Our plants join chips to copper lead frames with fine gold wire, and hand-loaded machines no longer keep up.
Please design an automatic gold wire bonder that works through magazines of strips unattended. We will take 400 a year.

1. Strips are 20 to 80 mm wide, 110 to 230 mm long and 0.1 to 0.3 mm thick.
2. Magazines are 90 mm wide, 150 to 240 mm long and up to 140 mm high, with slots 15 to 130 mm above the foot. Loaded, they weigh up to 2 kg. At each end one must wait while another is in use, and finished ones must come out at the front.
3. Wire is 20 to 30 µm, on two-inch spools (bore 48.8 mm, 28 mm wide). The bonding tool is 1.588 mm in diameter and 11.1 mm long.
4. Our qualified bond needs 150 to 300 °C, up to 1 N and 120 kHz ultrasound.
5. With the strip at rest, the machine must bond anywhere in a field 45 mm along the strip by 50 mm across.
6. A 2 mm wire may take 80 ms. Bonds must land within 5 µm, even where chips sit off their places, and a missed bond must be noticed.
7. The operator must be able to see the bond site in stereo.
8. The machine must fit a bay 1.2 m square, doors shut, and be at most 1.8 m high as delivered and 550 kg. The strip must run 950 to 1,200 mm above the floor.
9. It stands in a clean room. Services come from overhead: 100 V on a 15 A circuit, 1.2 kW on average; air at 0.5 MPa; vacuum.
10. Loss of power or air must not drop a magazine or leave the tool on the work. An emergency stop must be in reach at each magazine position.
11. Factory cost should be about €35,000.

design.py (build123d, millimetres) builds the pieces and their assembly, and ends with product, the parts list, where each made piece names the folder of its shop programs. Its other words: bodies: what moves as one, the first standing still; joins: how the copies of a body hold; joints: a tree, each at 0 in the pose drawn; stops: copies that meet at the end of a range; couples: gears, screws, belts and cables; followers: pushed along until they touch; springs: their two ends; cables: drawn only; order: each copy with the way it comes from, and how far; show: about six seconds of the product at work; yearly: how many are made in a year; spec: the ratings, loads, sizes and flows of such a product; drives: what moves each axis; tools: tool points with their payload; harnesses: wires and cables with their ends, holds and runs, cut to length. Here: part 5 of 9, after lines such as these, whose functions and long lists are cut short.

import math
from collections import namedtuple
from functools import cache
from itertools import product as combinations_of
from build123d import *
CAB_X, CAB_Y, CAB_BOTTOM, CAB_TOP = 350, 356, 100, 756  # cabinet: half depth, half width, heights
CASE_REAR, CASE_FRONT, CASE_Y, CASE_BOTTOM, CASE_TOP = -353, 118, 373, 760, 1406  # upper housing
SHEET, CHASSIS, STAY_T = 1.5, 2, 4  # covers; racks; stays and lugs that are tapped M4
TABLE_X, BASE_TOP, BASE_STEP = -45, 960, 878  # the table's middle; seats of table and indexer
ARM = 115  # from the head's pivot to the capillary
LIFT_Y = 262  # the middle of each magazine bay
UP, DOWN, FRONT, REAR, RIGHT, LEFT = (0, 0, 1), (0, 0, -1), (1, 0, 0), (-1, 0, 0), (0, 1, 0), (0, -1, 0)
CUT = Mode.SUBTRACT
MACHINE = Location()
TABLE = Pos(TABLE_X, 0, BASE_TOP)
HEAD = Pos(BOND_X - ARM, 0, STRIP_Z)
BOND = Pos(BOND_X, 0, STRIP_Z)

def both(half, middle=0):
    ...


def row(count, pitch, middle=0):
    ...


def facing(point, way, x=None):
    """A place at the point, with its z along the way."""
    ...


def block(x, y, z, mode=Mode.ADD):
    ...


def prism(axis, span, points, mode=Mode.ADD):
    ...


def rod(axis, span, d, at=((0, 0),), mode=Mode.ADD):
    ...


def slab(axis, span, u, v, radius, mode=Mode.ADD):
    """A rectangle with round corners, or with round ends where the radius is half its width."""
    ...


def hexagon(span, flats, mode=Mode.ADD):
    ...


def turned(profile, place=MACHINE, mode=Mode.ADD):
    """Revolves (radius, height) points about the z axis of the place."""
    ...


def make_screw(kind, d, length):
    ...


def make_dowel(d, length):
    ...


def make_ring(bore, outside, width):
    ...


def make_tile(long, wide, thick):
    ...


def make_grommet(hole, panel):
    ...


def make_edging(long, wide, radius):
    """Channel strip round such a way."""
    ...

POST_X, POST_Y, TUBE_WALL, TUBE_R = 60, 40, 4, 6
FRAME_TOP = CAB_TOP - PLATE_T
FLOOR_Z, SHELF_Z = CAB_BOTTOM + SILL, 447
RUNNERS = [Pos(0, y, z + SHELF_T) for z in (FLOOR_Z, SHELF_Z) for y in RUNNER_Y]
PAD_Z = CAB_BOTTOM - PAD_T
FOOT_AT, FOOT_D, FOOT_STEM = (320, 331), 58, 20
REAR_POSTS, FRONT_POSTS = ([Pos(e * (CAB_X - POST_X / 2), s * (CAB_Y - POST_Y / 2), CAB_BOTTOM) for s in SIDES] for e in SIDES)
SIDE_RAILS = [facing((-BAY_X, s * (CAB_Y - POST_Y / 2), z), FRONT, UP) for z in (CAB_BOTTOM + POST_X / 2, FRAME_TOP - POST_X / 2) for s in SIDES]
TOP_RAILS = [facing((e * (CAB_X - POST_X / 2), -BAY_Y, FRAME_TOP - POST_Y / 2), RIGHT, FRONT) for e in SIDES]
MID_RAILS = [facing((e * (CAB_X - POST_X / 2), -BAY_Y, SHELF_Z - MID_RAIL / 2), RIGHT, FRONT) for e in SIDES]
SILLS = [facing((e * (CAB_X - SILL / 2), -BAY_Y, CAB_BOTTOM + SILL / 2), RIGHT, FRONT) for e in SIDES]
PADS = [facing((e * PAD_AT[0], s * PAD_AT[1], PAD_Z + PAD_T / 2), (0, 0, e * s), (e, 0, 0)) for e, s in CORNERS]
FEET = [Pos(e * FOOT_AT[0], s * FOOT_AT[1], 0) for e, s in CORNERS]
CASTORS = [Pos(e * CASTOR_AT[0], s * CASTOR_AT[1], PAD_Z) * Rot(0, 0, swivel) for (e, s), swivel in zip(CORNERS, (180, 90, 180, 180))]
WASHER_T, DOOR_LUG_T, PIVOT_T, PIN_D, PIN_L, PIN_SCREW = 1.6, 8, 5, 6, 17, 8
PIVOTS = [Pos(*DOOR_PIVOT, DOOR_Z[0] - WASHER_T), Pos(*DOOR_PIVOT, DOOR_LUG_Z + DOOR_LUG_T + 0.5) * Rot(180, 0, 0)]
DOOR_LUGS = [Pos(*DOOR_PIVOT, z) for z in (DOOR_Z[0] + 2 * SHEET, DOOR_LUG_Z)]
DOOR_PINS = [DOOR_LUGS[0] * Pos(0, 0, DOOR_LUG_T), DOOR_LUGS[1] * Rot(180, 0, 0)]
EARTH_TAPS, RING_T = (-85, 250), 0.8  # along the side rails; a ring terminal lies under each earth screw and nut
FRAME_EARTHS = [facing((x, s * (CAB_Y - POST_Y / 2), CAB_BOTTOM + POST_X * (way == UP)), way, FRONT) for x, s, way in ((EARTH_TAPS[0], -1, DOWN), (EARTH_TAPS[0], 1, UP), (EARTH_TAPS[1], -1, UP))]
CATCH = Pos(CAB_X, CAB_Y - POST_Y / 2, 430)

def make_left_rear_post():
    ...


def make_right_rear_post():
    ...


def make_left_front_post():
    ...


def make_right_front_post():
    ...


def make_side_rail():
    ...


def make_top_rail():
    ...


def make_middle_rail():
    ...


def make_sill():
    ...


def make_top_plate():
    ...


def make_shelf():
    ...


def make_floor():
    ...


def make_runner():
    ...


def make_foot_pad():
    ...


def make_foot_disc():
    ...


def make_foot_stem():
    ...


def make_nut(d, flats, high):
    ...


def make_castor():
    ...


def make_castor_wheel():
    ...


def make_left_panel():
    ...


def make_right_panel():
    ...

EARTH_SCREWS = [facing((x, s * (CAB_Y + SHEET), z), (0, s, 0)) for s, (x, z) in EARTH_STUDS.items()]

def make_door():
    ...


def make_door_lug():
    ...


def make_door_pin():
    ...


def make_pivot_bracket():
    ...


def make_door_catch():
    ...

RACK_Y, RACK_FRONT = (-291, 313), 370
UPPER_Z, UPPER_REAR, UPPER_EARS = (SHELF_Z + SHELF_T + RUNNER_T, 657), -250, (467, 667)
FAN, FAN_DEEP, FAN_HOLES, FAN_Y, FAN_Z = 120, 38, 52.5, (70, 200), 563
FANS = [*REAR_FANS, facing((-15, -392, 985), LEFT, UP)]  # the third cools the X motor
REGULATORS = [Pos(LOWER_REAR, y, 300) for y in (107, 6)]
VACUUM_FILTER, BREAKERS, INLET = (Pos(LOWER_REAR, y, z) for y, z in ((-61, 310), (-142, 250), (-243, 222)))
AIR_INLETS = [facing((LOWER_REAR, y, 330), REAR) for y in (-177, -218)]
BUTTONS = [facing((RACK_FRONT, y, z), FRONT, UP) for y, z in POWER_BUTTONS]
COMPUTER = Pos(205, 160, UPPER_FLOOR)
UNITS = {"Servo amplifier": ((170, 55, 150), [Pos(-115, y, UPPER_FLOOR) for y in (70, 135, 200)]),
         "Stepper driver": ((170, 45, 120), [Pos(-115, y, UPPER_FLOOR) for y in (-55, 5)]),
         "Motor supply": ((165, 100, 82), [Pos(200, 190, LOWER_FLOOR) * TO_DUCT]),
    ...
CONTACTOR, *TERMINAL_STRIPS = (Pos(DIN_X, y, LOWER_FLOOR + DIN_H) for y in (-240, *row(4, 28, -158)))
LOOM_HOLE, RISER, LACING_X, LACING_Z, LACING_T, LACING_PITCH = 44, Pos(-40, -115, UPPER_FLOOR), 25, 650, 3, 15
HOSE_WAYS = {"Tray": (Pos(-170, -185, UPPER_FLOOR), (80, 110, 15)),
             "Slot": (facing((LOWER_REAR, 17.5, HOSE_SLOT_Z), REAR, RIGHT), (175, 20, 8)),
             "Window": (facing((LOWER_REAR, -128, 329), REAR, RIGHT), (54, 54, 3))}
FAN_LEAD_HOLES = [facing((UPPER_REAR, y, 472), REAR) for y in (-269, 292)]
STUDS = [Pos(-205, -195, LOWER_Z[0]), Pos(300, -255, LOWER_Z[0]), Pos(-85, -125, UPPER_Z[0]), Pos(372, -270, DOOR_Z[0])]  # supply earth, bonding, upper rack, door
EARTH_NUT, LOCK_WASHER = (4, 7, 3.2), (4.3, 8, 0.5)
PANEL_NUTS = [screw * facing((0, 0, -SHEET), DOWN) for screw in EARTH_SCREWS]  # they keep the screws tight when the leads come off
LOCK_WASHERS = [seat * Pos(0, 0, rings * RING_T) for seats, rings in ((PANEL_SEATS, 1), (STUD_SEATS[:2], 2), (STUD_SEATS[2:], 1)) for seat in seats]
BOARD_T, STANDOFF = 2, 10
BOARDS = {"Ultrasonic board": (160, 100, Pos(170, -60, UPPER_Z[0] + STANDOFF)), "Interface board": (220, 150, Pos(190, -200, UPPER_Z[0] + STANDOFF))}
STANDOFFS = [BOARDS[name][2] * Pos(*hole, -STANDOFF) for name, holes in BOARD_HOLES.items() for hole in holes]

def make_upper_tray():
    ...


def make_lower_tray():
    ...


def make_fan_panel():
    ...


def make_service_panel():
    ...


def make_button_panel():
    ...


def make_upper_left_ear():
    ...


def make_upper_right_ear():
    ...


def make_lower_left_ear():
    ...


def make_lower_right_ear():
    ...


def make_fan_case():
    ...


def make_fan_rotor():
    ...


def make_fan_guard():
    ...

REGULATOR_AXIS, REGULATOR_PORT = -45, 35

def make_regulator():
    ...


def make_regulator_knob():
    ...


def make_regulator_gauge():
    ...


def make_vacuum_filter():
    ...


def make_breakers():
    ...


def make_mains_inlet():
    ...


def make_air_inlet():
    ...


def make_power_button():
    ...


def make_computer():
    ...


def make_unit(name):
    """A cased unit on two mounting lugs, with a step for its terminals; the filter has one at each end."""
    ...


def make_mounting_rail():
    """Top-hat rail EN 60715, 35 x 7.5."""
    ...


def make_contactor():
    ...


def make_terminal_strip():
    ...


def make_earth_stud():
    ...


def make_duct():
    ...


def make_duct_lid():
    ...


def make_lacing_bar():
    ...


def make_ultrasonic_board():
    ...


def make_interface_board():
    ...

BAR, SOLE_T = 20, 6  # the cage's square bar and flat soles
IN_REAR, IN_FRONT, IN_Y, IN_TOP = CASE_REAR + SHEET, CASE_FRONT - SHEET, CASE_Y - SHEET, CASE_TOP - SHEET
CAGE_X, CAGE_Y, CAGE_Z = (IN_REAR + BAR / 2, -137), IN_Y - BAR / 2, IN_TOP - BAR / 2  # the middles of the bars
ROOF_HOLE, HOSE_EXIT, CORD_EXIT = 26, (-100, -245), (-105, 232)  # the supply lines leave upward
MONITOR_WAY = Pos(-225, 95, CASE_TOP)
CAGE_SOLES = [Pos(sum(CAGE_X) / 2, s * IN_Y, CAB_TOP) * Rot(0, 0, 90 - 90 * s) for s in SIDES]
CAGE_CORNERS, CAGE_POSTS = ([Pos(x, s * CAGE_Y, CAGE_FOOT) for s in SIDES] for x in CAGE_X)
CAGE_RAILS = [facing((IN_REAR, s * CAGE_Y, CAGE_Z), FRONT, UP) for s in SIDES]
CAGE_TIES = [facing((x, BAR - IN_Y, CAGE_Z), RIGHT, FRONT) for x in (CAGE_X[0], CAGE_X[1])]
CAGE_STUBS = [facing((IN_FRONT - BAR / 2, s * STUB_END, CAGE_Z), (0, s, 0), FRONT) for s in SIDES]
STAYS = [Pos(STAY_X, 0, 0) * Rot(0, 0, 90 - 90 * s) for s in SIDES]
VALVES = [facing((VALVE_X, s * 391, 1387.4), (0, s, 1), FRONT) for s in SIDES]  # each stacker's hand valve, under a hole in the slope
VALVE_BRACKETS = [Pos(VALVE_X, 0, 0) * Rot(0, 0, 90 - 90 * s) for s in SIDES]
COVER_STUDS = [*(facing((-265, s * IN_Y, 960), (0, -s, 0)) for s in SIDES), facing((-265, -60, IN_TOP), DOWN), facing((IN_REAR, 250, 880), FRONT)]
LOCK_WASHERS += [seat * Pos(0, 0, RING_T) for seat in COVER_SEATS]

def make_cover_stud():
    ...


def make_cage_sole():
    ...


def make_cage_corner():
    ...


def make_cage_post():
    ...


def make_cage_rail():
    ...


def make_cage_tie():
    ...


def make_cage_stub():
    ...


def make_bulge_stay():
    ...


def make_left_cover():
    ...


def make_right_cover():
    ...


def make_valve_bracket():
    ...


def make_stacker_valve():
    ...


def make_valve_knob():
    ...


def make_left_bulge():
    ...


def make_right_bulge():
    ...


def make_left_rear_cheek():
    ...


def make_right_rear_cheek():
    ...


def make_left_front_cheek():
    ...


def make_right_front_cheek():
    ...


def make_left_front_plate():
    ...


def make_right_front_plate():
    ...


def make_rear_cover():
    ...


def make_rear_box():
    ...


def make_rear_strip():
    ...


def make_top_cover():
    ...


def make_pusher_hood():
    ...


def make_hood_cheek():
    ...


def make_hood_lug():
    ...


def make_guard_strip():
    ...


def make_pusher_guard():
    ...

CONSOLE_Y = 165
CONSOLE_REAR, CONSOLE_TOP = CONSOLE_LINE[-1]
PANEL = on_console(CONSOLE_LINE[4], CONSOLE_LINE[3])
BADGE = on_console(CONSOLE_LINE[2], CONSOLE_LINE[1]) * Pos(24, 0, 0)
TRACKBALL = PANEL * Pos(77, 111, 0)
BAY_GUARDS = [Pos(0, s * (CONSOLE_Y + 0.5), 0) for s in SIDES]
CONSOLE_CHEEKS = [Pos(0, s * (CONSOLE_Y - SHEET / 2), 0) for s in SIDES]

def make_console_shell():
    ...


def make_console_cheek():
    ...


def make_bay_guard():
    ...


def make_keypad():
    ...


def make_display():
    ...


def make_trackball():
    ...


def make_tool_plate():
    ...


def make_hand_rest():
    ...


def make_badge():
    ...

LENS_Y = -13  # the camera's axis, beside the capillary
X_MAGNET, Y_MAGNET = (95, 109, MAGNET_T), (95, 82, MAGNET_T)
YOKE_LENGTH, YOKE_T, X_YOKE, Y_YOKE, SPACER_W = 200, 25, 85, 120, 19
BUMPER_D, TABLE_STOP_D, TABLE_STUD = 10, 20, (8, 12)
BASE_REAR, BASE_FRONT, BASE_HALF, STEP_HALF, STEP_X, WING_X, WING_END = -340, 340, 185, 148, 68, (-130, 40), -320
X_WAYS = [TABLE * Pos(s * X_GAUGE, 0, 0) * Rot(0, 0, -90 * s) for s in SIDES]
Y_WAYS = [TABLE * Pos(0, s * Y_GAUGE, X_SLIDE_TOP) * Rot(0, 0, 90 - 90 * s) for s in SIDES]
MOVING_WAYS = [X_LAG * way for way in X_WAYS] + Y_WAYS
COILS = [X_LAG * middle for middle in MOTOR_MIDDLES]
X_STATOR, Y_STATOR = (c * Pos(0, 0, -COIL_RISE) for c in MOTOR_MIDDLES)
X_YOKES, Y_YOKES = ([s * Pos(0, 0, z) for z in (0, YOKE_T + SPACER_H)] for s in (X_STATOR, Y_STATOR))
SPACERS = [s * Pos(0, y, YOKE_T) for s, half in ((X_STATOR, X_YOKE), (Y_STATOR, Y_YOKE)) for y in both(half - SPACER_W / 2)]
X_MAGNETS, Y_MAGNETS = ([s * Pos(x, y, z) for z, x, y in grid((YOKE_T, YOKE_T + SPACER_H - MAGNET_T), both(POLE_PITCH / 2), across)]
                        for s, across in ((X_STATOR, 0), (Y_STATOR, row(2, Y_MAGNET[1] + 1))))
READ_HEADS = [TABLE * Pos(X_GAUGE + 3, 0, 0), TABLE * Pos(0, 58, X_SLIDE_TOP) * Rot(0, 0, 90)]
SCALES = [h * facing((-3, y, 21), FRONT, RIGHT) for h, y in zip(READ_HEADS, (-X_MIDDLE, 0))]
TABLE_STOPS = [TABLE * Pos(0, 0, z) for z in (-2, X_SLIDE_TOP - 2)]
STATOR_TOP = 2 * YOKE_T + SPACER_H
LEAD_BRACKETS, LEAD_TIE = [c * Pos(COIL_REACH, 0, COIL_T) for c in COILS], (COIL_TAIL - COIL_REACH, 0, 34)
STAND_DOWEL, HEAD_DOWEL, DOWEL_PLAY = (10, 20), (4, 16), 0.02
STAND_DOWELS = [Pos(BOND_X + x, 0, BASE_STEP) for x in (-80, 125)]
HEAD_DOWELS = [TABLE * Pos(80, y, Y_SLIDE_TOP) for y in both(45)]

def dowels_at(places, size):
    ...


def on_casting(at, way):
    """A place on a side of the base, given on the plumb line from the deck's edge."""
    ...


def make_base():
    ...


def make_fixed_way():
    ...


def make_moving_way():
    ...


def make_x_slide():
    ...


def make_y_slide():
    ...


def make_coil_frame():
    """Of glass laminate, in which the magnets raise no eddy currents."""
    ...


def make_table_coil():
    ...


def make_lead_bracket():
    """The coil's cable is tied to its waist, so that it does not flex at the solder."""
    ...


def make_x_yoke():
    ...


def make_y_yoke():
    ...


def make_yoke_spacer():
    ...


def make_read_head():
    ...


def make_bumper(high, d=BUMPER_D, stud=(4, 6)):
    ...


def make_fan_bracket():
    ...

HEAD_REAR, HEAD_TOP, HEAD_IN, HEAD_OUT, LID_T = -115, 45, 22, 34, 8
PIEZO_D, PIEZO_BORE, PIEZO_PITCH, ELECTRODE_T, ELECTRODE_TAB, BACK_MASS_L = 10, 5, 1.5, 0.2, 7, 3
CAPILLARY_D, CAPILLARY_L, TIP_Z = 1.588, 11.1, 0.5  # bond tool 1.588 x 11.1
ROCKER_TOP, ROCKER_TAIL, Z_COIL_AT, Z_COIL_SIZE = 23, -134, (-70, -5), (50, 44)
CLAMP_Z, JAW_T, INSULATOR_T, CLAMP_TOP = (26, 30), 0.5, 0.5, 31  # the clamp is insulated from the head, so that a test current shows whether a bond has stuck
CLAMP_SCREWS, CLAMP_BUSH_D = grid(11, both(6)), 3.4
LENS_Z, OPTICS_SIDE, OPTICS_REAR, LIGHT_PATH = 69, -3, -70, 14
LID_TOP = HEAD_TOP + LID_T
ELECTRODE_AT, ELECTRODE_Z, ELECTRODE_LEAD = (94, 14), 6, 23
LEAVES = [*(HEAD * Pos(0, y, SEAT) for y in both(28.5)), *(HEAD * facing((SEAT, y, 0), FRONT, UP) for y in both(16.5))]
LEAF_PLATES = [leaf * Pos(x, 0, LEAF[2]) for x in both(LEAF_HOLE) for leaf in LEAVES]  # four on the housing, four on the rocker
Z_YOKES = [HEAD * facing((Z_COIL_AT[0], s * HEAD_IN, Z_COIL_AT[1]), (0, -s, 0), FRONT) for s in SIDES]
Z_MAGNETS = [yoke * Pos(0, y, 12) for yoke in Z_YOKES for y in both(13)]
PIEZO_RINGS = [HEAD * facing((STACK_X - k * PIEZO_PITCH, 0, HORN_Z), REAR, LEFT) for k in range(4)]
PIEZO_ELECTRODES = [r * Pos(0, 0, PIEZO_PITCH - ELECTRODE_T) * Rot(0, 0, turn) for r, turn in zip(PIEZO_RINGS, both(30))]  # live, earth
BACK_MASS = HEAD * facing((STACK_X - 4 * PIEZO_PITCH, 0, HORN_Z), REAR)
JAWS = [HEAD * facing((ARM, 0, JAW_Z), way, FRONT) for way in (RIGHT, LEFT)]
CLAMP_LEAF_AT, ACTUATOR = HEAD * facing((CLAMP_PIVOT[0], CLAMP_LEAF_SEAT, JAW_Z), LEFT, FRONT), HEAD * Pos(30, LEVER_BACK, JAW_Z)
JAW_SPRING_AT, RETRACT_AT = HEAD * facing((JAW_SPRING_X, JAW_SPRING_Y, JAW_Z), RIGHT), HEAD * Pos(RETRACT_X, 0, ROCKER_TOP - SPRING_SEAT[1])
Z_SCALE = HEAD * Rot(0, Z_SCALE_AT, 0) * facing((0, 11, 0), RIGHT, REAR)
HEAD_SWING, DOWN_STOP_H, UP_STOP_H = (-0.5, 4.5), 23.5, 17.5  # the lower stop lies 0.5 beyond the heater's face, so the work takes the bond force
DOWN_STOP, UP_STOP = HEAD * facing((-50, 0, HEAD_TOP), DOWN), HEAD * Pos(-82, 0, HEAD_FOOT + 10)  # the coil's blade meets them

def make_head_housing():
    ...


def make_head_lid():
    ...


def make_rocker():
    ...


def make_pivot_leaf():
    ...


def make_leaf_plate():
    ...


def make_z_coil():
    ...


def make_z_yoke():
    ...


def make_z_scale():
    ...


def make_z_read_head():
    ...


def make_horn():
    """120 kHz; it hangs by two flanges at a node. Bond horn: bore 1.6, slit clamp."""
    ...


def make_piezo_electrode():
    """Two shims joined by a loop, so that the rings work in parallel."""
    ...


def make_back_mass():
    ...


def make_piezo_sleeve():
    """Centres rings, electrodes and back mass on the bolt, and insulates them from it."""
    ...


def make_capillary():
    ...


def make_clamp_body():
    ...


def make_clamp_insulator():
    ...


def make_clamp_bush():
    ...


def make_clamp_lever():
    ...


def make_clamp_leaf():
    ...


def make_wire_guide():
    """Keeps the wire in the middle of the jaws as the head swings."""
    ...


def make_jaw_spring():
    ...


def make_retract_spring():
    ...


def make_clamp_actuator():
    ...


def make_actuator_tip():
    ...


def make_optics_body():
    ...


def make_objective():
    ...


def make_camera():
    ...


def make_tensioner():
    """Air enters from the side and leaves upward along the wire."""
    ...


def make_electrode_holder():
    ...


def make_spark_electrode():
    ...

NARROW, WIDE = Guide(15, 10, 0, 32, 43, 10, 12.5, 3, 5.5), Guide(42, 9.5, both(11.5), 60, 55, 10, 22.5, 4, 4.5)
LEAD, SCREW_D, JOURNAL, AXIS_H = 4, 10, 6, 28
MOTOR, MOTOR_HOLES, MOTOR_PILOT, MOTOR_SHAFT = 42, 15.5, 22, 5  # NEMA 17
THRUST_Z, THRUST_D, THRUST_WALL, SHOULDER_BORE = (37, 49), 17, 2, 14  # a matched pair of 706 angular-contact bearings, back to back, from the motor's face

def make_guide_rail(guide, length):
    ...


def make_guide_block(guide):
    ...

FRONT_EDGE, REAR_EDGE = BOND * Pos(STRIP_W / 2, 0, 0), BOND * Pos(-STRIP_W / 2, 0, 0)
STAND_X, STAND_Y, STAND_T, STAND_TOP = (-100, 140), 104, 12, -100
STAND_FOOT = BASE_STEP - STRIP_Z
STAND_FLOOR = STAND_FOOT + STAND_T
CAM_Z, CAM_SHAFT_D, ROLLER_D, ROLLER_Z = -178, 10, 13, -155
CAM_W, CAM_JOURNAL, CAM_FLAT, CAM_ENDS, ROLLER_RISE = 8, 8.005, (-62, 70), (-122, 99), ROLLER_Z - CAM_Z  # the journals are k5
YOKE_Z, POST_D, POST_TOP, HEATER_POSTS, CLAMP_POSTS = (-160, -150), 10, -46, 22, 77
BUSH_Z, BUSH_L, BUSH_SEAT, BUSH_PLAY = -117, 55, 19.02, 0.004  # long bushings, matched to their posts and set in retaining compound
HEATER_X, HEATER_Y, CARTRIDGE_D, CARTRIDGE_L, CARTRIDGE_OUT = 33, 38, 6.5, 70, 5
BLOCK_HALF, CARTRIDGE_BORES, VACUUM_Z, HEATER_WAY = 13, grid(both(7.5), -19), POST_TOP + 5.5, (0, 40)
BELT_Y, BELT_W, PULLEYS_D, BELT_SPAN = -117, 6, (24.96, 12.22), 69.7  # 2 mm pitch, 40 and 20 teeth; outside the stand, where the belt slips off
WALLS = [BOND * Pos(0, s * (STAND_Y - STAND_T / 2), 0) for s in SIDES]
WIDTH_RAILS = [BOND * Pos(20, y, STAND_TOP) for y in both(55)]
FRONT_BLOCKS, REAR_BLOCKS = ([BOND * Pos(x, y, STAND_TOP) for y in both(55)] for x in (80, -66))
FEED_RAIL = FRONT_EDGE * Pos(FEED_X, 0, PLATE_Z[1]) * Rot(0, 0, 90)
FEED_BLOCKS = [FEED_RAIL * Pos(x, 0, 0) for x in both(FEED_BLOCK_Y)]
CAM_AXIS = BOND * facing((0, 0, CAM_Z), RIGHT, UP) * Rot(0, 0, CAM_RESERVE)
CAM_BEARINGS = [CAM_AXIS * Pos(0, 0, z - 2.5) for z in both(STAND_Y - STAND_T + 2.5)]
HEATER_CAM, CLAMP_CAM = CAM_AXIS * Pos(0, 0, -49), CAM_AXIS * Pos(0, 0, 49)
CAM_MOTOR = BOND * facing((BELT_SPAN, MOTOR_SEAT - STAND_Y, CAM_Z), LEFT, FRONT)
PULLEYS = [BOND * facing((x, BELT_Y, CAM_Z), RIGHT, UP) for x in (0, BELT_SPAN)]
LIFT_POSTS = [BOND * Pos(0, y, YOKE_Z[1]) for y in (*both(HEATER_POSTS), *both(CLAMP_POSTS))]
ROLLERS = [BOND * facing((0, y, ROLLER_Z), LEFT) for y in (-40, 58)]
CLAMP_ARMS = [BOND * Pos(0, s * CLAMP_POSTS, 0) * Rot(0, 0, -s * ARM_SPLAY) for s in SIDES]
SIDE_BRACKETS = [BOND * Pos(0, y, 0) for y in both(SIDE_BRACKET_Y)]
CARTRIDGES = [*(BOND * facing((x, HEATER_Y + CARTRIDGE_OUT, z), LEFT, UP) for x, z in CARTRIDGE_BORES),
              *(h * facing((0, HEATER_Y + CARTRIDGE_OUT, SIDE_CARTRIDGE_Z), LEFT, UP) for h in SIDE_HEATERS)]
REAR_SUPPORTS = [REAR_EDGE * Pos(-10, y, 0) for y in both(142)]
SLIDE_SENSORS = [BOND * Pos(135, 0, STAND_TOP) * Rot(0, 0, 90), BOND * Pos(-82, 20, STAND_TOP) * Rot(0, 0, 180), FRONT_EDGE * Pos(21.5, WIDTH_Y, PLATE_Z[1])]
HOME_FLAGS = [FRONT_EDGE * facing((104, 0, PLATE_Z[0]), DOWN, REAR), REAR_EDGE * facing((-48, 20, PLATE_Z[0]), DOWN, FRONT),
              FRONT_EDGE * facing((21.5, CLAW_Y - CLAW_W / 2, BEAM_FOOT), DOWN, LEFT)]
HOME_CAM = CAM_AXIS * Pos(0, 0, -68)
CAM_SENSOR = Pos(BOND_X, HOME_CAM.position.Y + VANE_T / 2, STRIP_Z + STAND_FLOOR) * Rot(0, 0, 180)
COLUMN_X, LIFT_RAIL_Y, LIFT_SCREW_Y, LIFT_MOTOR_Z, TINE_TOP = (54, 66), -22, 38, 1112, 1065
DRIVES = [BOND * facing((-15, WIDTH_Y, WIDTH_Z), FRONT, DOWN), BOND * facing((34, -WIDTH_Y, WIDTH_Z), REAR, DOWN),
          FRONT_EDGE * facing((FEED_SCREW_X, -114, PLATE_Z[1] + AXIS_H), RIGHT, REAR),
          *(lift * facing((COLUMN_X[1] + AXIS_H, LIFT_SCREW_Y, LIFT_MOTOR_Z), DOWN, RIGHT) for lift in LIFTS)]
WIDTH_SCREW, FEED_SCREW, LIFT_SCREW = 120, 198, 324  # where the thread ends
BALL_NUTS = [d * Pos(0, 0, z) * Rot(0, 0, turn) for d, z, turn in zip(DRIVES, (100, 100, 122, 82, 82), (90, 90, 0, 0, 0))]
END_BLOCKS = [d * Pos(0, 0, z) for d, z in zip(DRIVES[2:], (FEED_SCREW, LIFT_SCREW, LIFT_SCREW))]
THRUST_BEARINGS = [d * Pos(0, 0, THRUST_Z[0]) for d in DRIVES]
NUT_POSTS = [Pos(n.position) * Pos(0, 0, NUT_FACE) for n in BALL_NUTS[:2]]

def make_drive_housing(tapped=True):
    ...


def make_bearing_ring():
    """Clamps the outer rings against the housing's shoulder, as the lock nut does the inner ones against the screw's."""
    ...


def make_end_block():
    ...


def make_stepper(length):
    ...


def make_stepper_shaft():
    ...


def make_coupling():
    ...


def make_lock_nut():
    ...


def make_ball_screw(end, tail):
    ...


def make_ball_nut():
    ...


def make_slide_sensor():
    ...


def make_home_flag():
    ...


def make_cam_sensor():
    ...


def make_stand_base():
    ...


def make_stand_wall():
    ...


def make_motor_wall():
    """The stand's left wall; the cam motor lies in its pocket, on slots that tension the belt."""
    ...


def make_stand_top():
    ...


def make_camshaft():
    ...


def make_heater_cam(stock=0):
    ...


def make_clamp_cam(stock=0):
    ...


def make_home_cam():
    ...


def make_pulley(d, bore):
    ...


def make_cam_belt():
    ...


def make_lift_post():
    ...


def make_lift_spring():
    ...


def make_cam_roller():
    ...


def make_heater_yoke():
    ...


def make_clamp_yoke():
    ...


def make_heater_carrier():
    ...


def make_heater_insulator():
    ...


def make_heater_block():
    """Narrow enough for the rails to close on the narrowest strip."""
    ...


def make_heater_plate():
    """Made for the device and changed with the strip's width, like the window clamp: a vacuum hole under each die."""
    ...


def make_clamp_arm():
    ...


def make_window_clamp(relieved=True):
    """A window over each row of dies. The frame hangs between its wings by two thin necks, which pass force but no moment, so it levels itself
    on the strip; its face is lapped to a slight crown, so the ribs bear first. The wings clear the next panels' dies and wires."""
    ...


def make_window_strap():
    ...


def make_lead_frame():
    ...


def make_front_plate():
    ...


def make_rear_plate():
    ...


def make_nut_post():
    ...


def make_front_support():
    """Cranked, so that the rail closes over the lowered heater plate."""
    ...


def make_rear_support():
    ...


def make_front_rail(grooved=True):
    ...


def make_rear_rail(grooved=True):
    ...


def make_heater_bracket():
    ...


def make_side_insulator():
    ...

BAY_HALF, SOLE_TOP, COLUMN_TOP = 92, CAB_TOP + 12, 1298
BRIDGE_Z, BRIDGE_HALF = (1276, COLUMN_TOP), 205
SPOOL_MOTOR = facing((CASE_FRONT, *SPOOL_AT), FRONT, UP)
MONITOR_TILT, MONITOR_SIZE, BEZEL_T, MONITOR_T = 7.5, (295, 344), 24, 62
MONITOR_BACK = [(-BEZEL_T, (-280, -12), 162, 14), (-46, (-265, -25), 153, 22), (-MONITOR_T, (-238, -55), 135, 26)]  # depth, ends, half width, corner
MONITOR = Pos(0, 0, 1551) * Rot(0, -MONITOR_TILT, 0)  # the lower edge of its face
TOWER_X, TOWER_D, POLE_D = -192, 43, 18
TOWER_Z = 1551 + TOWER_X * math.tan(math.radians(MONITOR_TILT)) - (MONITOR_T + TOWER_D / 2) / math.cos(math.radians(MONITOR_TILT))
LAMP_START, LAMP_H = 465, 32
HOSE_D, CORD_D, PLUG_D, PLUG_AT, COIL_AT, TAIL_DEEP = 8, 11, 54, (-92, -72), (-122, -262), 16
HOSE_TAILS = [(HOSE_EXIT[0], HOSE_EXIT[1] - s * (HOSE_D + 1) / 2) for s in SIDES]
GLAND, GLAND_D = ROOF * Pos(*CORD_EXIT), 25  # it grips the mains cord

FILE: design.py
def make_monitor():
    high, wide = MONITOR_SIZE
    with BuildPart() as p:
        slab("z", (-BEZEL_T, 0), (-high, 0), both(wide / 2), 10)
        fillet(p.edges().group_by(Axis.Z)[-1], 4)
        fillet(p.edges().group_by(Axis.Z)[0], 6)
        for z, x, y, radius in MONITOR_BACK:
            with BuildSketch(Plane.XY.offset(z)):
                with Locations((sum(x) / 2, 0)):
                    RectangleRounded(x[1] - x[0], 2 * y, radius)
        loft()
        block((-264, -36), both(152), (-3, 0), CUT)
        with BuildSketch(Plane.XY.offset(-BEZEL_T / 2)):  # the seam between bezel and back
            with Locations((-high / 2, 0)):
                RectangleRounded(high + 2, wide + 2, 11)
                RectangleRounded(high - 2, wide - 2, 9, mode=CUT)
        extrude(amount=1, mode=CUT)
        (near, (_, foot), *_), (far, (_, heel), *_) = MONITOR_BACK[:2]
        for z in row(5, 4, (near + far) / 2):  # vents in the edge toward the stand
            block((foot + (heel - foot) * (z - near) / (far - near) - 4, 0), both(wide / 2), both(1, z), CUT)
    return p.part


def make_monitor_stand():
    with BuildPart() as p:
        prism("y", both(85), [(27, 0), (43, 0), (56, 186), (50, 186), (34, 105), (25, 40)])
        slab("x", (20, 60), both(85), (0, 186), 16, Mode.INTERSECT)
        prism("y", both(45), [(-50, 92), (-40, 108), (34, 107, 10), (41, 128), (32, 55), (22, 72, 12)])
        add(Pos(0, 0, -CASE_TOP) * MONITOR * make_monitor(), mode=CUT)
    return p.part


def make_copy_holder():
    with BuildPart() as p:
        prism("z", both(12), [(-16, -5, 6), (48, -5), (48, 0), (0, 0), (0, 26), (-16, 26)])
        prism("x", (-16, -5), [(2, 2), (160, -26), (160, -46), (2, -18)])
        rod("x", (-18, 8), 30, [(160, -38)])
        block((0, 40), both(8, 168), (-54, -46))
        with Locations(Pos(24, 190, -58) * Rot(0, -14, 0)):
            Cylinder(24, 5)
    return p.part


def make_signal_tower():
    cap, down = LAMP_START + 3 * LAMP_H, CASE_TOP - TOWER_Z
    with BuildPart() as p:
        rod("z", (0, cap), POLE_D)
        for span in ((170, 200), (370, LAMP_START), (cap, cap + 8)):
            rod("z", span, TOWER_D)
        for z in (20, 340):
            block((down, 0), both(20), both(2, z))  # its two wall brackets
            hexagon(both(7, z), 26)
    return p.part


def coil_of(d, corners):
    """A hose or cord along these corners, each rounded as far as its neighbours allow."""
    legs = [Vector(b) - Vector(a) for a, b in zip(corners, corners[1:])]
    radii = [0.47 * min(a.length, b.length) / math.tan(math.radians(a.get_angle(b)) / 2) for a, b in zip(legs, legs[1:])]
    with BuildPart() as p:
        with BuildLine():
            FilletPolyline(*corners, radius=radii)
        with BuildSketch(Plane(corners[0], z_dir=legs[0])):
            Circle(d / 2)
        sweep()
    return p.part


def supply_hose(n, rises):
    """The two hoses are coiled side by side, and go down through the roof. Each turn has its own rise."""
    corners = []
    for k in range(2 * 10 + 4):
        angle, shrink = math.pi * (1 + k / 5), (k / 5 + n) * (HOSE_D + 2.5)
        free = max(math.cos(angle + math.radians(90 - 25 * n)), 0)  # the turns spring up where nothing lies on them
        corners.append((COIL_AT[0] + (158 - shrink) * math.cos(angle), COIL_AT[1] + (108 - shrink) * math.sin(angle), HOSE_D / 2 + free * rises[k // 10]))
    x, y = HOSE_TAILS[n]
    return coil_of(HOSE_D, [*corners, (x + 88 - 14 * n, y - 20, 26), (x, y, 40), (x, y, -TAIL_DEEP)])


def make_air_hose():
    return supply_hose(0, (0, 34, 12))


def make_vacuum_hose():
    return supply_hose(1, (20, 0, 27))


def make_roof_grommet():
    r = ROOF_HOLE / 2
    with BuildPart() as p:
        turned([(r - 3, -SHEET - 2), (r + 1.5, -SHEET - 2), (r + 1.5, -SHEET), (r, -SHEET), (r, 0), (r + 3, 0), (r + 3, 2.5, 1), (r - 3, 2.5, 1)])
    return p.part


def make_cord_gland():
    with BuildPart() as p:
        turned([(0, -9), (GLAND_D / 2, -9), (GLAND_D / 2, 16, 4), (0, 16)])
        for span in ((0, 4), (5.5, 11.5)):
            hexagon(span, 29)
        rod("z", (-9, 16), CORD_D, mode=CUT)
    return p.part


def make_gland_nut():
    with BuildPart() as p:
        hexagon((-SHEET - 6, -SHEET), 32)
        rod("z", (-SHEET - 6, -SHEET), GLAND_D, mode=CUT)
    return p.part


def make_mains_cord():
    (x, y), high, low = PLUG_AT, PLUG_D / 2, CORD_D / 2
    corners = [(x, y, high), (x, y + 50, high), (x + 45, y + 160, low)]
    for k in range(3 * 8 + 2):
        angle, shrink = math.pi * k / 4, k / 8 * (CORD_D + 3)
        corners.append((-140 + (142 - shrink) * math.cos(angle), 250 + (112 - shrink) * math.sin(angle), low))
    return coil_of(CORD_D, [*corners, (-135, 295, 14), (*CORD_EXIT, 46), (*CORD_EXIT, -TAIL_DEEP)])


def make_mains_plug():
    with BuildPart() as p:
        turned([(0, 0), (10, 0), (PLUG_D / 2, 24, 10), (PLUG_D / 2, 58, 3), (0, 58)])
        with Locations((0, 0, 64)), PolarLocations(11, 3):
            Box(1.6, 8, 16)
    return p.part


# ---------------------------------------------------------------- cable tie mounts
# name: the copy that carries it, and its place, with x along the cables
TIE_MOUNTS = {
    "wing": ("Base-1", on_casting((-130, -235, 880), REAR)),
    "x motor": ("Yoke spacer-2", X_STATOR * facing((25, X_YOKE, STATOR_TOP / 2), RIGHT, UP)),
    "base left": ("Base-1", on_casting((-190, -185, 900), LEFT)),
    "base right": ("Base-1", on_casting((-190, 185, 900), RIGHT)),
    "y motor left": ("Yoke spacer-3", Y_STATOR * facing((65, -Y_YOKE, STATOR_TOP / 2), LEFT, UP)),
    "y motor right": ("Yoke spacer-4", Y_STATOR * facing((65, Y_YOKE, STATOR_TOP / 2), RIGHT, UP)),
    "head": ("Head housing-1", HEAD * facing((-100, -HEAD_OUT, 30), LEFT, UP)),
    "deck": ("Base-1", facing((10, 150, BASE_TOP), UP, FRONT)),
    "deck heaters": ("Base-1", facing((10, 173, BASE_TOP), UP, FRONT)),
    "top left": ("Stand top-1", BOND * facing((-30, -94, STAND_TOP), UP, FRONT)),
    "top right": ("Stand top-1", BOND * facing((-30, 94, STAND_TOP), UP, FRONT)),
    "under top": ("Stand top-1", BOND * facing((-40, HEATER_WAY[1], STAND_TOP - STAND_T), DOWN, FRONT)),
    "optics side": ("Optics body-1", HEAD * facing((20, LENS_Y - 10, LENS_Z), LEFT, FRONT)),
    "optics": ("Optics body-1", HEAD * facing((50, LENS_Y, LENS_Z + 12), UP, RIGHT)),
    "under bridge": ("Bridge-1", facing((79, 110, BRIDGE_Z[0]), DOWN, RIGHT)),
    "stand rear": ("Stand base-1", BOND * facing((-50, 12, STAND_FLOOR), UP, FRONT)),
    "stand front": ("Stand base-1", BOND * facing((120, 45, STAND_FLOOR), UP, FRONT)),
    "step": ("Base-1", BOND * facing((-40, -137, STAND_FOOT), UP, FRONT)),
    "yoke inner": ("X yoke-2", facing((TABLE_X, -262, BASE_TOP + STATOR_TOP), UP, FRONT)),
    "yoke outer": ("X yoke-2", facing((TABLE_X - 25, -306, BASE_TOP + STATOR_TOP), UP, FRONT)),
    "wing side": ("Base-1", on_casting((-100, -320, 880), LEFT)),
    "column": ("Column-2", facing((COLUMN_X[0], LIFT_Y - 14, 980), REAR, UP)),
    "floor left": ("Top plate-1", facing((-50, -336, CAB_TOP), UP, FRONT)),
    "floor right": ("Top plate-1", facing((-50, 336, CAB_TOP), UP, FRONT)),
    "sole left": ("Stacker sole-1", facing((205, -LIFT_Y - 62, SOLE_TOP), UP, FRONT)),
    "sole right": ("Stacker sole-2", facing((205, LIFT_Y + 62, SOLE_TOP), UP, FRONT)),
    "post left": ("Cage post-1", facing((CAGE_X[1], BAR - IN_Y, 1080), RIGHT, UP)),
    "post right": ("Cage post-2", facing((CAGE_X[1], IN_Y - BAR, 1080), LEFT, UP)),
    "post low": ("Cage post-1", facing((CAGE_X[1] - BAR / 2, -CAGE_Y, 900), REAR, UP)),
    "post high": ("Cage post-1", facing((CAGE_X[1] - BAR / 2, -CAGE_Y, 1200), REAR, UP)),
    "cage top": ("Cage tie-2", facing((CAGE_X[1], -220, IN_TOP - BAR), DOWN, RIGHT)),
    "roof": ("Cage tie-2", facing((CAGE_X[1], 170, IN_TOP - BAR), DOWN, RIGHT)),
    "roof high": ("Cage post-2", facing((CAGE_X[1] - BAR / 2, CAGE_Y, 1200), REAR, UP)),
    "roof low": ("Cage post-2", facing((CAGE_X[1] - BAR / 2, CAGE_Y, 900), REAR, UP)),
    "rack": ("Fan panel-1", facing((UPPER_REAR + CHASSIS, -130, 590), FRONT, UP)),
    "console": ("Console cheek-2", facing((440, CONSOLE_Y - SHEET, 900), LEFT, UP)),
    "buttons": ("Button panel-1", facing((RACK_FRONT - CHASSIS, 20, 600), REAR, RIGHT)),
    "catch": ("Right front post-1", facing((CAB_X, CAB_Y - POST_Y / 2 - 6, 620), FRONT, UP)),
    "lintel": ("Top rail-2", facing((CAB_X - 18, 215, FRAME_TOP - POST_Y), DOWN, RIGHT)),
    "tray": ("Upper tray-1", facing((-212, RACK_Y[0] + CHASSIS, 630), RIGHT, UP)),
    **{f"front {name}": ("Base-1", on_casting((STEP_X, -20, z), FRONT) * Rot(0, 0, 90)) for name, z in (("heater", 946), ("motor", 922))},
    "mains": ("Base-1", on_casting((-235, 185, 930), RIGHT)),
    "air": ("Base-1", on_casting((-250, -185, 935), LEFT)),
    "vacuum": ("Base-1", on_casting((-222, -185, 935), LEFT)),
    **{f"crossing {name}": ("Top plate-1", facing((x, 60, FRAME_TOP), DOWN, RIGHT)) for name, x in zip(("mains", "valve", "hoses", "heaters"), row(4, 26, -213))},  # lines that cross the cabinet
}


def make_tie_mount(size):
    with BuildPart() as p:
        slab("z", (0, 2), both(size / 2), both(size / 2), 2)
        block(both(5), both(5), (2, 5))
        block(both(2.6), both(5), (2, 3.6), CUT)
    return p.part


def placed(places, piece):
    return [place * piece for place in places]


if __name__ == "__main__":
    assembly = Compound(children=[
        REAR_POSTS[0] * make_left_rear_post(),  # Left rear post-1
        REAR_POSTS[1] * make_right_rear_post(),  # Right rear post-1
        FRONT_POSTS[0] * make_left_front_post(),  # Left front post-1
        FRONT_POSTS[1] * make_right_front_post(),  # Right front post-1
        *placed(SIDE_RAILS, make_side_rail()),  # Side rail
        *placed(TOP_RAILS, make_top_rail()),  # Top rail
        *placed(MID_RAILS, make_middle_rail()),  # Middle rail
        *placed(SILLS, make_sill()),  # Sill
        MACHINE * make_top_plate(),  # Top plate-1
        Pos(0, 0, FLOOR_Z) * make_floor(),  # Floor-1
        Pos(0, 0, SHELF_Z) * make_shelf(),  # Shelf-1
        *placed(RUNNERS, make_runner()),  # Runner
        *placed(PADS, make_foot_pad()),  # Foot pad
        *placed(FEET, make_foot_disc()),  # Foot disc
        *placed(FEET, make_foot_stem()),  # Foot stem
        *placed([f * Pos(0, 0, PAD_Z - 10) for f in FEET], make_nut(FOOT_STEM, 30, 10)),  # Foot nut
        *placed(CASTORS, make_castor()),  # Castor
        *placed(CASTORS, make_castor_wheel()),  # Castor wheel
        MACHINE * make_left_panel(),  # Left panel-1
        MACHINE * make_right_panel(),  # Right panel-1
        *placed(EARTH_SCREWS + [seat * Pos(0, 0, RING_T) for seat in FRAME_EARTHS], make_screw("Pan", 4, 12)),  # Earth screw
        *placed(LOCK_WASHERS, make_ring(*LOCK_WASHER)),  # Lock washer
        *placed([washer * Pos(0, 0, LOCK_WASHER[2]) for washer in LOCK_WASHERS] + PANEL_NUTS, make_nut(*EARTH_NUT)),  # Earth nut
        *placed(STUDS, make_earth_stud()),  # Earth stud
        *placed(COVER_STUDS, make_cover_stud()),  # Cover stud
        MACHINE * make_door(),  # Door-1
        *placed(DOOR_LUGS, make_door_lug()),  # Door lug
        *placed(PIVOTS, make_pivot_bracket()),  # Pivot bracket
        *placed(DOOR_PINS, make_door_pin()),  # Door pin
        PIVOTS[0] * make_ring(6.4, 12, WASHER_T),  # Door washer-1
        CATCH * make_door_catch(),  # Door catch-1
        MACHINE * make_upper_tray(),  # Upper tray-1
        MACHINE * make_lower_tray(),  # Lower tray-1
        MACHINE * make_fan_panel(),  # Fan panel-1
        MACHINE * make_service_panel(),  # Service panel-1
        MACHINE * make_button_panel(),  # Button panel-1
        MACHINE * make_upper_left_ear(),  # Upper left ear-1
        MACHINE * make_upper_right_ear(),  # Upper right ear-1
        MACHINE * make_lower_left_ear(),  # Lower left ear-1
        MACHINE * make_lower_right_ear(),  # Lower right ear-1
        *placed(FANS, make_fan_case()),  # Fan case
        *placed(FANS, make_fan_rotor()),  # Fan rotor
        *placed([f * Pos(0, 0, FAN_DEEP) for f in FANS], make_fan_guard()),  # Fan guard
        *placed(REGULATORS, make_regulator()),  # Regulator
        *placed([r * Pos(REGULATOR_AXIS, 0, 18) for r in REGULATORS], make_regulator_knob()),  # Regulator knob
        *placed([r * facing((REGULATOR_AXIS - 20, 0, -10), REAR) for r in REGULATORS], make_regulator_gauge()),  # Regulator gauge
        VACUUM_FILTER * make_vacuum_filter(),  # Vacuum filter-1
        BREAKERS * make_breakers(),  # Breakers-1
        INLET * make_mains_inlet(),  # Mains inlet-1
        *placed(AIR_INLETS, make_air_inlet()),  # Air inlet
        *placed([a * Pos(0, 0, -CHASSIS - 5) for a in AIR_INLETS], make_nut(16, 19, 5)),  # Air inlet nut
        *placed(BUTTONS, make_power_button()),  # Power button
        *placed([b * Pos(0, 0, -CHASSIS - 6) for b in BUTTONS], make_ring(22, 29, 6)),  # Power button nut
        COMPUTER * make_computer(),  # Computer-1
        *placed(UNITS["Servo amplifier"][1], make_unit("Servo amplifier")),  # Servo amplifier
        *placed(UNITS["Stepper driver"][1], make_unit("Stepper driver")),  # Stepper driver
        *placed(UNITS["Motor supply"][1], make_unit("Motor supply")),  # Motor supply
        *placed(UNITS["Control supply"][1], make_unit("Control supply")),  # Control supply
        *placed(UNITS["Heater controller"][1], make_unit("Heater controller")),  # Heater controller
        *placed(UNITS["Noise filter"][1], make_unit("Noise filter")),  # Noise filter
        MACHINE * make_mounting_rail(),  # Mounting rail-1
        CONTACTOR * make_contactor(),  # Contactor-1
        *placed(TERMINAL_STRIPS, make_terminal_strip()),  # Terminal strip
        MACHINE * make_duct(),  # Duct-1
        MACHINE * make_duct_lid(),  # Duct lid-1
        MACHINE * make_lacing_bar(),  # Lacing bar-1
        RISER * make_grommet(LOOM_HOLE, CHASSIS),  # Riser grommet-1
        MONITOR_WAY * make_grommet(LOOM_HOLE, SHEET),  # Monitor grommet-1
        *placed(FAN_LEAD_HOLES, make_grommet(10, CHASSIS)),  # Fan grommet
        HOSE_WAYS["Tray"][0] * make_edging(*HOSE_WAYS["Tray"][1]),  # Tray edging-1
        HOSE_WAYS["Slot"][0] * make_edging(*HOSE_WAYS["Slot"][1]),  # Slot edging-1
        HOSE_WAYS["Window"][0] * make_edging(*HOSE_WAYS["Window"][1]),  # Window edging-1
        *placed(UNITS["Valve manifold"][1], make_unit("Valve manifold")),  # Valve manifold
        BOARDS["Ultrasonic board"][2] * make_ultrasonic_board(),  # Ultrasonic board-1
        BOARDS["Interface board"][2] * make_interface_board(),  # Interface board-1
        *placed(STANDOFFS, make_ring(3, 4.2, STANDOFF)),  # Standoff
        *placed(CAGE_SOLES, make_cage_sole()),  # Cage sole
        *placed(CAGE_CORNERS, make_cage_corner()),  # Cage corner
        *placed(CAGE_POSTS, make_cage_post()),  # Cage post
        *placed(CAGE_RAILS, make_cage_rail()),  # Cage rail
        *placed(CAGE_TIES, make_cage_tie()),  # Cage tie
        *placed(CAGE_STUBS, make_cage_stub()),  # Cage stub
        *placed(STAYS, make_bulge_stay()),  # Bulge stay
        MACHINE * make_left_cover(),  # Left cover-1
        MACHINE * make_right_cover(),  # Right cover-1
        *placed(VALVE_BRACKETS, make_valve_bracket()),  # Valve bracket
        *placed(VALVES, make_stacker_valve()),  # Stacker valve
        *placed(VALVES, make_valve_knob()),  # Valve knob
        MACHINE * make_left_bulge(),  # Left bulge-1

        MACHINE * make_right_bulge(),  # Right bulge-1
        MACHINE * make_left_rear_cheek(),  # Left rear cheek-1
        MACHINE * make_right_rear_cheek(),  # Right rear cheek-1
        MACHINE * make_left_front_cheek(),  # Left front cheek-1
        MACHINE * make_right_front_cheek(),  # Right front cheek-1
        MACHINE * make_left_front_plate(),  # Left front plate-1
        MACHINE * make_right_front_plate(),  # Right front plate-1
        MACHINE * make_rear_cover(),  # Rear cover-1
        MACHINE * make_rear_box(),  # Rear box-1
        facing((CASE_REAR, 0, 1377), REAR, RIGHT) * make_rear_strip(),  # Rear strip-1
        MACHINE * make_top_cover(),  # Top cover-1
        MACHINE * make_pusher_hood(),  # Pusher hood-1
        MACHINE * make_hood_cheek(),  # Hood cheek-1
        MACHINE * make_hood_lug(),  # Hood lug-1
        MACHINE * make_guard_strip(),  # Guard strip-1
        MACHINE * make_pusher_guard(),  # Pusher guard-1
        MACHINE * make_console_shell(),  # Console shell-1
        *placed(CONSOLE_CHEEKS, make_console_cheek()),  # Console cheek
        *placed(BAY_GUARDS, make_bay_guard()),  # Bay guard
        PANEL * make_keypad(),  # Keypad-1
        PANEL * make_display(),  # Display-1
        TRACKBALL * make_trackball(),  # Trackball-1
        MACHINE * make_tool_plate(),  # Tool plate-1
        MACHINE * make_hand_rest(),  # Hand rest-1
        Pos(316, 0, CONSOLE_TOP + 3) * make_tile(30, 30, 0.3),  # Heat label-1
        BADGE * make_badge(),  # Badge-1
        MACHINE * make_base(),  # Base-1
        *dowels_at(STAND_DOWELS, STAND_DOWEL),  # Stand dowel
        *dowels_at(HEAD_DOWELS, HEAD_DOWEL),  # Head dowel
        *placed(X_WAYS + Y_WAYS, make_fixed_way()),  # Fixed way
        *placed(MOVING_WAYS, make_moving_way()),  # Moving way
        TABLE * make_x_slide(),  # X slide-1
        TABLE * make_y_slide(),  # Y slide-1
        *placed(COILS, make_coil_frame()),  # Coil frame
        *placed([c * Pos(0, 0, 2) for c in COILS], make_table_coil()),  # Table coil
        *placed(LEAD_BRACKETS, make_lead_bracket()),  # Lead bracket
        *placed(X_YOKES, make_x_yoke()),  # X yoke
        *placed(Y_YOKES, make_y_yoke()),  # Y yoke
        *placed(SPACERS, make_yoke_spacer()),  # Yoke spacer
        *placed(X_MAGNETS, make_tile(*X_MAGNET)),  # X magnet
        *placed(Y_MAGNETS, make_tile(*Y_MAGNET)),  # Y magnet
        *placed(SCALES, make_tile(90, 12, 2)),  # Table scale
        *placed(READ_HEADS, make_read_head()),  # Read head
        *placed(TABLE_STOPS, make_bumper(20, TABLE_STOP_D, TABLE_STUD)),  # Table stop
        MACHINE * make_fan_bracket(),  # Fan bracket-1
        HEAD * make_head_housing(),  # Head housing-1
        HEAD * make_head_lid(),  # Head lid-1
        HEAD * make_rocker(),  # Rocker-1
        *placed(LEAVES, make_pivot_leaf()),  # Pivot leaf
        *placed(LEAF_PLATES, make_leaf_plate()),  # Leaf plate
        HEAD * facing((Z_COIL_AT[0], -3, Z_COIL_AT[1]), RIGHT, FRONT) * make_z_coil(),  # Z coil-1
        *placed(Z_YOKES, make_z_yoke()),  # Z yoke
        *placed(Z_MAGNETS, make_tile(36, 24, 6)),  # Z magnet
        Z_SCALE * make_z_scale(),  # Z scale-1
        RETRACT_AT * make_retract_spring(),  # Retract spring-1
        HEAD * make_z_read_head(),  # Z read head-1
        HEAD * make_horn(),  # Horn-1
        BACK_MASS * make_back_mass(),  # Back mass-1
        PIEZO_RINGS[0] * make_piezo_sleeve(),  # Piezo sleeve-1
        DOWN_STOP * make_bumper(DOWN_STOP_H),  # Down stop-1
        UP_STOP * make_bumper(UP_STOP_H),  # Up stop-1
        *placed(PIEZO_RINGS, make_ring(PIEZO_BORE, PIEZO_D, PIEZO_PITCH - ELECTRODE_T)),  # Piezo ring
        *placed(PIEZO_ELECTRODES, make_piezo_electrode()),  # Piezo electrode
        HEAD * Pos(ARM, 0, TIP_Z) * make_capillary(),  # Capillary-1
        HEAD * make_clamp_body(),  # Clamp body-1
        HEAD * make_clamp_lever(),  # Clamp lever-1
        *placed(JAWS, make_tile(3.5, 3.5, JAW_T)),  # Jaw
        CLAMP_LEAF_AT * make_clamp_leaf(),  # Clamp leaf-1
        JAW_SPRING_AT * make_jaw_spring(),  # Jaw spring-1
        HEAD * make_clamp_insulator(),  # Clamp insulator-1
        *placed([HEAD * Pos(*at, CLAMP_TOP) for at in CLAMP_SCREWS], make_clamp_bush()),  # Clamp bush
        HEAD * Pos(ARM, 0, CLAMP_TOP) * make_wire_guide(),  # Wire guide-1
        ACTUATOR * make_clamp_actuator(),  # Clamp actuator-1
        ACTUATOR * make_actuator_tip(),  # Actuator tip-1
        HEAD * make_optics_body(),  # Optics body-1
        HEAD * Pos(ARM, LENS_Y, LID_TOP) * make_objective(),  # Objective-1
        HEAD * facing((-70, LENS_Y, LENS_Z), REAR, UP) * make_camera(),  # Camera-1
        HEAD * make_tensioner(),  # Tensioner-1
        HEAD * make_electrode_holder(),  # Electrode holder-1
        HEAD * Pos(*ELECTRODE_AT, ELECTRODE_Z) * Rot(0, 0, -33.5) * make_spark_electrode(),  # Spark electrode-1
        *placed(DRIVES, make_drive_housing()),  # Drive housing
        *placed(DRIVES, make_bearing_ring()),  # Bearing ring
        *placed(END_BLOCKS, make_end_block()),  # End block
        *placed(THRUST_BEARINGS, make_ring(13.2, THRUST_D, THRUST_Z[1] - THRUST_Z[0])),  # Thrust bearing outer
        *placed(THRUST_BEARINGS, make_ring(JOURNAL, 12.7, THRUST_Z[1] - THRUST_Z[0])),  # Thrust bearing inner
        *placed(END_BLOCKS, make_ring(8.7, 13, 5)),  # Screw bearing outer
        *placed(END_BLOCKS, make_ring(JOURNAL, 8.2, 5)),  # Screw bearing inner
        *placed([*DRIVES[:3], CAM_MOTOR, SPOOL_MOTOR], make_stepper(40)),  # Stepper
        *placed(DRIVES[3:], make_stepper(68)),  # Brake stepper
        *placed([*DRIVES[:3], CAM_MOTOR, SPOOL_MOTOR], make_stepper_shaft()),  # Stepper shaft
        *placed(DRIVES[3:], make_stepper_shaft()),  # Brake stepper shaft
        *placed(DRIVES, make_coupling()),  # Coupling
        *placed(DRIVES, make_lock_nut()),  # Lock nut
        *placed(DRIVES[:2], make_ball_screw(WIDTH_SCREW, 0)),  # Width screw
        DRIVES[2] * make_ball_screw(FEED_SCREW, 8),  # Feed screw-1
        *placed(DRIVES[3:], make_ball_screw(LIFT_SCREW, 8)),  # Lift screw
        *placed(BALL_NUTS[:2], make_ball_nut()),  # Width nut
        BALL_NUTS[2] * make_ball_nut(),  # Feed nut-1
        *placed(BALL_NUTS[3:], make_ball_nut()),  # Lift nut
        BOND * make_stand_base(),  # Stand base-1
        WALLS[0] * make_motor_wall(),  # Motor wall-1
        WALLS[1] * make_stand_wall(),  # Stand wall-1
        *placed(CAM_BEARINGS, make_ring(11, 16, 5)),  # Cam bearing outer
        *placed(CAM_BEARINGS, make_ring(8, 10.6, 5)),  # Cam bearing inner
        BOND * make_stand_top(),  # Stand top-1
        *placed(WIDTH_RAILS, make_guide_rail(NARROW, 230)),  # Width rail
        *placed(FRONT_BLOCKS + REAR_BLOCKS, make_guide_block(NARROW)),  # Width block
        *placed([q * Pos(0, 0, BUSH_Z - YOKE_Z[1]) for q in LIFT_POSTS], make_ring(POST_D + BUSH_PLAY, 19, BUSH_L)),  # Ball bushing
        CAM_AXIS * make_camshaft(),  # Camshaft-1
        HEATER_CAM * make_heater_cam(),  # Heater cam-1
        CLAMP_CAM * make_clamp_cam(),  # Clamp cam-1
        HOME_CAM * make_home_cam(),  # Home cam-1
        CAM_SENSOR * make_cam_sensor(),  # Cam sensor-1
        PULLEYS[0] * make_pulley(PULLEYS_D[0], CAM_JOURNAL),  # Cam pulley-1
        PULLEYS[1] * make_pulley(PULLEYS_D[1], MOTOR_SHAFT),  # Motor pulley-1
        BOND * facing((0, BELT_Y, CAM_Z), LEFT, FRONT) * make_cam_belt(),  # Cam belt-1
        *placed(LIFT_POSTS, make_lift_post()),  # Lift post
        *placed(LIFT_POSTS, make_lift_spring()),  # Lift spring
        *placed(ROLLERS, make_cam_roller()),  # Cam roller
        BOND * make_heater_yoke(),  # Heater yoke-1
        BOND * make_clamp_yoke(),  # Clamp yoke-1
        BOND * make_heater_carrier(),  # Heater carrier-1
        BOND * make_heater_insulator(),  # Heater insulator-1
        BOND * make_heater_block(),  # Heater block-1
        *placed(CARTRIDGES, make_dowel(CARTRIDGE_D, CARTRIDGE_L)),  # Cartridge
        *placed(SLIDE_SENSORS, make_slide_sensor()),  # Slide sensor
        *placed(HOME_FLAGS, make_home_flag()),  # Home flag
        BOND * make_heater_plate(),  # Heater plate-1
        *placed(CLAMP_ARMS, make_clamp_arm()),  # Clamp arm
        BOND * make_window_clamp(),  # Window clamp-1
        *placed(CLAMP_ARMS, make_window_strap()),  # Window strap
        BOND * make_lead_frame(),  # Lead frame-1
        FRONT_EDGE * make_front_plate(),  # Front plate-1
        FEED_RAIL * make_guide_rail(NARROW, 230),  # Feed rail-1
        *placed(FEED_BLOCKS, make_guide_block(NARROW)),  # Feed block
        REAR_EDGE * make_rear_plate(),  # Rear plate-1
        *placed(NUT_POSTS, make_nut_post()),  # Nut post
        FRONT_EDGE * make_front_support(),  # Front support-1
        *placed(REAR_SUPPORTS, make_rear_support()),  # Rear support
        FRONT_EDGE * make_front_rail(),  # Front rail-1
        REAR_EDGE * make_rear_rail(),  # Rear rail-1
        *placed(SIDE_BRACKETS, make_heater_bracket()),  # Heater bracket
        *placed(SIDE_BRACKETS, make_side_insulator()),  # Side insulator
